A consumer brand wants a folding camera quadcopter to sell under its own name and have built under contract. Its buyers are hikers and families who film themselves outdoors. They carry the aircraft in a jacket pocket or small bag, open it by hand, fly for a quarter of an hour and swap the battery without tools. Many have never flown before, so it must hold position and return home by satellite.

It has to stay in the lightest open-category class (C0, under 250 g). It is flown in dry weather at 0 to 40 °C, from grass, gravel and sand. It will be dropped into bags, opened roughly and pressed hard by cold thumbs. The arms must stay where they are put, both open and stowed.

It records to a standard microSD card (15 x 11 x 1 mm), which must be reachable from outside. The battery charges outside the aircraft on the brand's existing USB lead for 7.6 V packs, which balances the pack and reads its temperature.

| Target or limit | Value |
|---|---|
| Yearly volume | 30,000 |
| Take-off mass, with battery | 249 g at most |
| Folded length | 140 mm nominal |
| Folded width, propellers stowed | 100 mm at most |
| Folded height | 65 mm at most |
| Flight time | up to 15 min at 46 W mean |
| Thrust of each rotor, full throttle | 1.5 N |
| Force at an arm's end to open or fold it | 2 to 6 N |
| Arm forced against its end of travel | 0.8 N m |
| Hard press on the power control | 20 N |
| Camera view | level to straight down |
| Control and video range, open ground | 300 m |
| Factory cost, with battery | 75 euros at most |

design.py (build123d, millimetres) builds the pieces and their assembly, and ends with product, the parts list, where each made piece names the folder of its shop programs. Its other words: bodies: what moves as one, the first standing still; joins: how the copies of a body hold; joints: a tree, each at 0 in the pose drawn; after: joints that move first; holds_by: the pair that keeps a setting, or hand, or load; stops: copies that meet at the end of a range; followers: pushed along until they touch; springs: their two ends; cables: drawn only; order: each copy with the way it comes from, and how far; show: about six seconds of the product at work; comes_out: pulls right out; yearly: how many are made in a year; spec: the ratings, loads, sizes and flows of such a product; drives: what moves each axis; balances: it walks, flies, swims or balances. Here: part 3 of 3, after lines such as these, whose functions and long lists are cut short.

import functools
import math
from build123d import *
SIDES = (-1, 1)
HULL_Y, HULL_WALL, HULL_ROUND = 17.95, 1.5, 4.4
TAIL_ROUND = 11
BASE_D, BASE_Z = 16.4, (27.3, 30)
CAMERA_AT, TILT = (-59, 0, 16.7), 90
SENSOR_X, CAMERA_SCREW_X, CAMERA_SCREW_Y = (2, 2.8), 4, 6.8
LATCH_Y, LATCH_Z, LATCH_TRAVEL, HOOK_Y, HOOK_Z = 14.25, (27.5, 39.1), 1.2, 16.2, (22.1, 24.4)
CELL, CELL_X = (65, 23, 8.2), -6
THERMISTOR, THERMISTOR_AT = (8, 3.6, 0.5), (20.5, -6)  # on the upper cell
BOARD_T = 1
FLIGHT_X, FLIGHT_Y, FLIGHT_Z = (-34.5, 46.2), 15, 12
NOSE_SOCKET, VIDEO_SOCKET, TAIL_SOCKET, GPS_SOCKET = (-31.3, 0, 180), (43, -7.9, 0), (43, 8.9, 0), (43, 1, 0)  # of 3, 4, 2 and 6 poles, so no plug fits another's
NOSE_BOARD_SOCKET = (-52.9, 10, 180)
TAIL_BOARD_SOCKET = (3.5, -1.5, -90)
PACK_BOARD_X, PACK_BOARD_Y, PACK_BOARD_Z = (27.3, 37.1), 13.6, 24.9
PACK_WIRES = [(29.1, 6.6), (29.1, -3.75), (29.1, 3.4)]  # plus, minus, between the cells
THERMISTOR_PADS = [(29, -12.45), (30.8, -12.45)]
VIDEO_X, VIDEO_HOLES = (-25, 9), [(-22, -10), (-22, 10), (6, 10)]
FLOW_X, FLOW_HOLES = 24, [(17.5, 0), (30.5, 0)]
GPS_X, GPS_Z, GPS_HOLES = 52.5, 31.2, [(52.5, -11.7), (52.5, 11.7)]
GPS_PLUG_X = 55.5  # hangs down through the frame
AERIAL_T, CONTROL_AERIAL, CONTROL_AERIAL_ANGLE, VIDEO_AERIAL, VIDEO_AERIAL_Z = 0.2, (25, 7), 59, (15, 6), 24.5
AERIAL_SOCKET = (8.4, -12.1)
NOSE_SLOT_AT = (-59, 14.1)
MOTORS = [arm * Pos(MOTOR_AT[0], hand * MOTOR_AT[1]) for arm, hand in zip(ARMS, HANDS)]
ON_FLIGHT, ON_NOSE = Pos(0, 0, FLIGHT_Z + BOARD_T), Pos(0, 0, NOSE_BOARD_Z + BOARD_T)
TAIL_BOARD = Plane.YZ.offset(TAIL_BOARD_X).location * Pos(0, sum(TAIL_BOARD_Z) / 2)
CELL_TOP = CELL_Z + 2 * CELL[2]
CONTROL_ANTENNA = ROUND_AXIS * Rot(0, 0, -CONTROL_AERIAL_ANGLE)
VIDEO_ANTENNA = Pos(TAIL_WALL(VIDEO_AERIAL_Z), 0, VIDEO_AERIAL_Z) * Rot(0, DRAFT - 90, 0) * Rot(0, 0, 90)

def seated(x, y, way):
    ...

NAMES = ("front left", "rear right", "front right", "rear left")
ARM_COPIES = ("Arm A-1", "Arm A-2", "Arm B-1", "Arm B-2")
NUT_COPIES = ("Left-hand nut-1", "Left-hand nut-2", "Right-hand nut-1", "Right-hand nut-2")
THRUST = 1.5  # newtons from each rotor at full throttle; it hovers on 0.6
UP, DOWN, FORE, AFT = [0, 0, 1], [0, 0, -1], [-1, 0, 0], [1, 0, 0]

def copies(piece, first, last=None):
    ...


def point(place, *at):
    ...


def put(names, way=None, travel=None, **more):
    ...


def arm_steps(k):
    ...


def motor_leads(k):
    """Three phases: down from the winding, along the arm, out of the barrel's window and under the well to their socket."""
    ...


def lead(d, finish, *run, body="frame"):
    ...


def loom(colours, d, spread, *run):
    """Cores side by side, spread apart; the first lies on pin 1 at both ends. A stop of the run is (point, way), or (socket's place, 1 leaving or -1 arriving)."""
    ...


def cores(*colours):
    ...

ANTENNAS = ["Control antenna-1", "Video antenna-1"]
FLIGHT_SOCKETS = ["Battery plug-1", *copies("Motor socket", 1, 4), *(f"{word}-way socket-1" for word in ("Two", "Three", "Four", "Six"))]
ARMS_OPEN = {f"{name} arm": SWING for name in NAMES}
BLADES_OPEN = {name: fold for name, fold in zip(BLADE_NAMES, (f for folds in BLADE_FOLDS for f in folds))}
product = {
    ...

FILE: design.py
    # Rails: VBAT 7.6 V, 6 A mean and 17 A peak, from the two cells through the battery board's 20 A fuse and protection and the blade plug to the flight board;
    #   3.3 V, 1 A, from the flight board's step-down converter, which the power button wakes and the processor holds on.
    # Battery: its two inner poles bring out the point between the cells, fused, and the thermistor on the upper cell. In flight the processor reads both,
    #   warns and lands; heat opens no switch. The charger, outside, balances the cells and stops when hot by the same poles.
    # Rotors: one sensorless driver each (8 A peak) on VBAT, three 28 AWG leads to a 6 A socket; no brakes or encoders.
    #   Their plug's housing goes on after the leads are threaded through the arm.
    # Stop: VBAT holds all four drivers off (DRVOFF) unless the processor arms them. The power button resets the processor by a transistor, and so cuts the drives.
    # Inertial sensor, barometer and 2.4 GHz receiver lie on the flight board; the receiver's antenna hangs on coax.
    # GPS and compass: 3.3 V, UART and I2C, six-way lead. Nose lamps and power button: three-way lead. Tail lamps: two-way lead. Each lead runs pin 1 to pin 1.
    #   The GPS and nose leads lie in loops, and are plugged with the deck held 40 above the hull.
    # Video module: 3.3 V and UART, four-way lead; it has its own antenna, and feeds and reads both cameras by flat cables,
    "cables": [
        *(cable for k in range(4) for cable in motor_leads(k)),
        *loom(cores("red", "white", "black"), 0.6, (0, -0.65, 0), (ON_NOSE * seated(*NOSE_BOARD_SOCKET), 1), ((-59.4, 12.6, 31.6), (-0.3, 0.6, -1)), ((*NOSE_SLOT_AT, 27), DOWN),
              ((-59, 13.9, 16), DOWN), ((-54, 13.9, 11.4), AFT), ((-48.5, 13.6, 11.4), (1, -0.2, 0)), ((-46.6, 10, 15), (0, -0.8, 1)), ((-47, 6.8, 24), (0, -0.2, 1)),
              ((-45, 5.8, 26.6), (1, -0.3, 0)), ((-43, 4.8, 24), (0, -0.2, -1)), ((-42.8, 3.8, 17), (0.1, -0.2, -1)), ((-40, 2.6, 14.5), (1, -0.5, 0)), (ON_FLIGHT * seated(*NOSE_SOCKET), -1)),
        *loom(cores("red", "black"), 0.6, (0, 0.65, 0), (ON_FLIGHT * seated(*TAIL_SOCKET), 1), ((50, 6, 13), (0.7, -0.7, -0.4)), ((54, 3.7, 11.4), (1, 0, -0.2)), ((59, 3.5, 10.9), AFT),
              (TAIL_BOARD * Pos(0, 0, BOARD_T) * seated(*TAIL_BOARD_SOCKET), -1)),
        *loom(cores("red", "white", "yellow", "green", "blue", "black"), 0.6, (0, 0.65, 0), (ON_FLIGHT * seated(*GPS_SOCKET), 1), ((48.6, 0.6, 12), DOWN), ((48.6, 0, 9), DOWN),
              ((51, 0, 6.6), AFT), ((56.6, 0, 11), UP), ((56.6, 0, 16), UP), ((54.2, 0, 18.4), FORE), ((43, 0, 18.4), FORE), ((41, 0, 20.4), UP), ((43, 0, 22.4), AFT),
              ((53, 0, 22.4), AFT), ((GPS_PLUG_X, 0, GPS_Z - 5.2), UP)),
        *loom(cores("red", "white", "yellow", "black"), 0.6, (0, 0.65, 0), (ON_FLIGHT * seated(*VIDEO_SOCKET), 1), ((48.4, VIDEO_SOCKET[1], 12.2), DOWN),
              *(((x, VIDEO_SOCKET[1], 9.9), FORE) for x in (46, VIDEO_X[1]))),
        *loom(["black plastic"] * 6, 0.3, (0, 0.35, 0), (("camera", CAMERA_AT[0] + SENSOR_X[1], 0, CAMERA_AT[2] - 4), AFT), (("camera", CAMERA_AT[0] + 7.2, 0, CAMERA_AT[2] - 4), AFT),
              ((-47, 0, 22), (0.5, 0, 1)), ((-43.5, 0, 18), DOWN), ((-40, 1, 9.7), AFT), ((-24.5, 1, 9.7), AFT)),
        *loom(["orange plastic"] * 4, 0.3, (0, 0.35, 0), ((FLOW_X - 5.5, -3, 9.7), FORE), ((VIDEO_X[1], -3, 9.9), FORE)),

        lead(0.8, "grey pvc", ((3, -12, 9.9), AFT), ((30, -10.1, 9.4), AFT), ((42, -10, 8), (1, -0.1, -0.1)), ((48.5, -7, 7.6), (0.7, 0.7, 0)), ((54, -3.7, 9.4), (1, 0, 0.4)),
             ((59, -3.6, 10.9), (1, 0, 0.3)), ((62, -3.6, 15), UP), (point(VIDEO_ANTENNA, 0, 0, AERIAL_T + 0.4), (0, 0.6, 1))),
        lead(0.8, "black pvc", ((AERIAL_SOCKET[0] - 1, AERIAL_SOCKET[1], FLIGHT_Z + BOARD_T + 1.5), (-1, -0.4, 0)), ((1, -FLIGHT_Y - 0.44, FLIGHT_Z + 0.5), (-0.3, 0, -1)),
             ((4.5, -15.4, 9.8), AFT), ((40, -15.4, 9.8), AFT), ((55, -12.6, 8.6), (1, 0.2, 0)), ((59.8, -8.5, 9), (0.3, 1, 0.1)),
             (point(CONTROL_ANTENNA * Rot(0, 0, 20), TAIL_ROUND - HULL_WALL - AERIAL_T - 0.4, 0, 0), (0, 1, 0))),
        *(lead(1.3, f"{colour} silicone", ((CELL_X + CELL[0] / 2, y + aside, z), (1, 0, -0.6)), ((x, y, PACK_BOARD_Z + BOARD_T), (0.3, 0, -1)), body="battery")
          for colour, (x, y), aside, z in zip(("red", "black", "white", "white"), [*PACK_WIRES, PACK_WIRES[2]], (0, 0, 0.7, -1), (32.4, 26.8, 32.4, 26.8))),
        *(lead(0.5, "black pvc", ((THERMISTOR_AT[0] + THERMISTOR[0] / 2, THERMISTOR_AT[1] + s / 2, CELL_TOP + 0.3), AFT), ((x - 1.8, THERMISTOR_AT[1] + s / 2 - 0.3, CELL_TOP + 0.2), (1, -0.3, -0.3)),
               ((x, y, PACK_BOARD_Z + BOARD_T), DOWN), body="battery") for s, (x, y) in zip(SIDES, THERMISTOR_PADS))],
    "order": [
        *(group for k in range(4) for group in arm_steps(k)),
        {"group": "camera", "steps": [put("Camera front-1"), put(["Lens-1", "Lens glass-1", "Sensor board-1"], [1, 0, 0], 14), put("Camera back-1", [1, 0, 0], 8), put(copies("Camera screw", 1, 2), [1, 0, 0], 10),
                                      put("Friction ring-1", [0, -1, 0], 4), put("Friction ring-2", [0, 1, 0], 4)]},
        {"group": "flight board", "steps": [put("Flight board-1"), put(FLIGHT_SOCKETS, UP, 5)]},
        {"group": "nose board", "steps": [put("Nose board-1"), put("Three-way socket-2", UP, 5), put(["Power switch-1", "Power switch plunger-1"], UP, 5)]},
        {"group": "tail board", "steps": [put("Tail board-1"), put("Two-way socket-2", AFT, 5)]},
        {"group": "battery board", "steps": [put("Battery board-1"), put("Battery socket-1", DOWN, 5)]},
        {"group": "lid", "steps": [put("Battery lid-1"), put("Latch-1", path=[[0, -3, 0], [0, 0, -20]]), put("Latch-2", path=[[0, 3, 0], [0, 0, -20]]),
                                   put("Latch spring-1", path=[[0, -6, 0], [0, 0, -15]]), put("Latch spring-2", path=[[0, 6, 0], [0, 0, -15]])]},
        {"group": "battery", "steps": [put("Battery case-1"), put("@battery board", UP, 20), put("Cell-1", UP, 20), put("Cell-2", UP, 12), put([*copies("Cell pad", 1, 2), "Thermistor-1"], UP, 6), put("@lid", UP, 20)]},
        {"group": "deck", "steps": [put("Middle frame-1"), put("@nose board", UP, 8), put(["GPS module-1", "GPS patch-1"], UP, 8), put(copies("Module screw", 6, 9), UP, 8),
                                    put(copies("Detent ring", 1, 4), UP, 8), put(copies("Detent spring", 1, 4), UP, 8), put("Nose strip-1", UP, 8), put("Power button-1", UP, 5),
                                    put(["Front shell-1", "Rear shell-1"], UP, 14), put(copies("Deck screw", 1, 4), DOWN, 10), put("Barometer foam-1", DOWN, 6)]},
        {"group": "airframe", "steps": [
            put("Lower shell-1"), put("Vent mesh-1", path=[[0, 1, 0], [0, 0, 20]]), put("Vent mesh-2", path=[[0, -1, 0], [0, 0, 20]]),
            put(ANTENNAS[0], UP, 24), put(ANTENNAS[1], path=[[-3, 0, 0], [0, 0, 10]]), put(["Video module-1", "Flow module-1"], UP, 26), put(copies("Module screw", 1, 5), UP, 26),
            # All four leads go into the video module before the flight board covers it
            put("@camera", UP, 22), put("@flight board", UP, 20), put(copies("Board screw", 1, 4), UP, 22), put("@tail board", UP, 18),
            *(put(f"@arm {k + 1}", UP, 16) for k in range(4)), put("@deck", UP, 45), put(copies("Hinge screw", 1, 4), DOWN, 24), put(copies("Shell screw", 1, 4), DOWN, 26),
            put(copies("Foot pad", 1, 4), DOWN, 4)]},
        # The battery goes down into the well, which presses its latches in; the same move is written from the battery's side
        put("@battery"), put("@airframe", DOWN, 40, aside={"Latch-1": [0, -LATCH_TRAVEL, 0], "Latch-2": [0, LATCH_TRAVEL, 0]}),
        *(put(f"@propeller {k + 1}", UP, 18) for k in range(4)), put(list(NUT_COPIES), UP, 8)],
    "show": [
        {"move": ARMS_OPEN, "seconds": 1.3}, {"move": {**BLADES_OPEN, "camera tilt": TILT}, "seconds": 0.9}, {"move": {"camera tilt": 20}, "seconds": 0.6},
        {"light": True, "seconds": 0.2}, {"move": {f"{name} rotor": 2160 for name in NAMES}, "seconds": 3.2, "steady": True}],
    "spec": {"size": [140, None, None], "grams": 249, "volts": 7.6, "watts": 46, "run_hours": 0.25,
             "loads": [{"on": ARM_COPIES[0], "newtons": THRUST, "way": UP, "at": point(MOTORS[0], 0, 0, BASE_Z[0])},
                       {"joint": "front left arm", "newton_metres": 0.8}, {"joint": "power button", "newtons": 20}]},
}
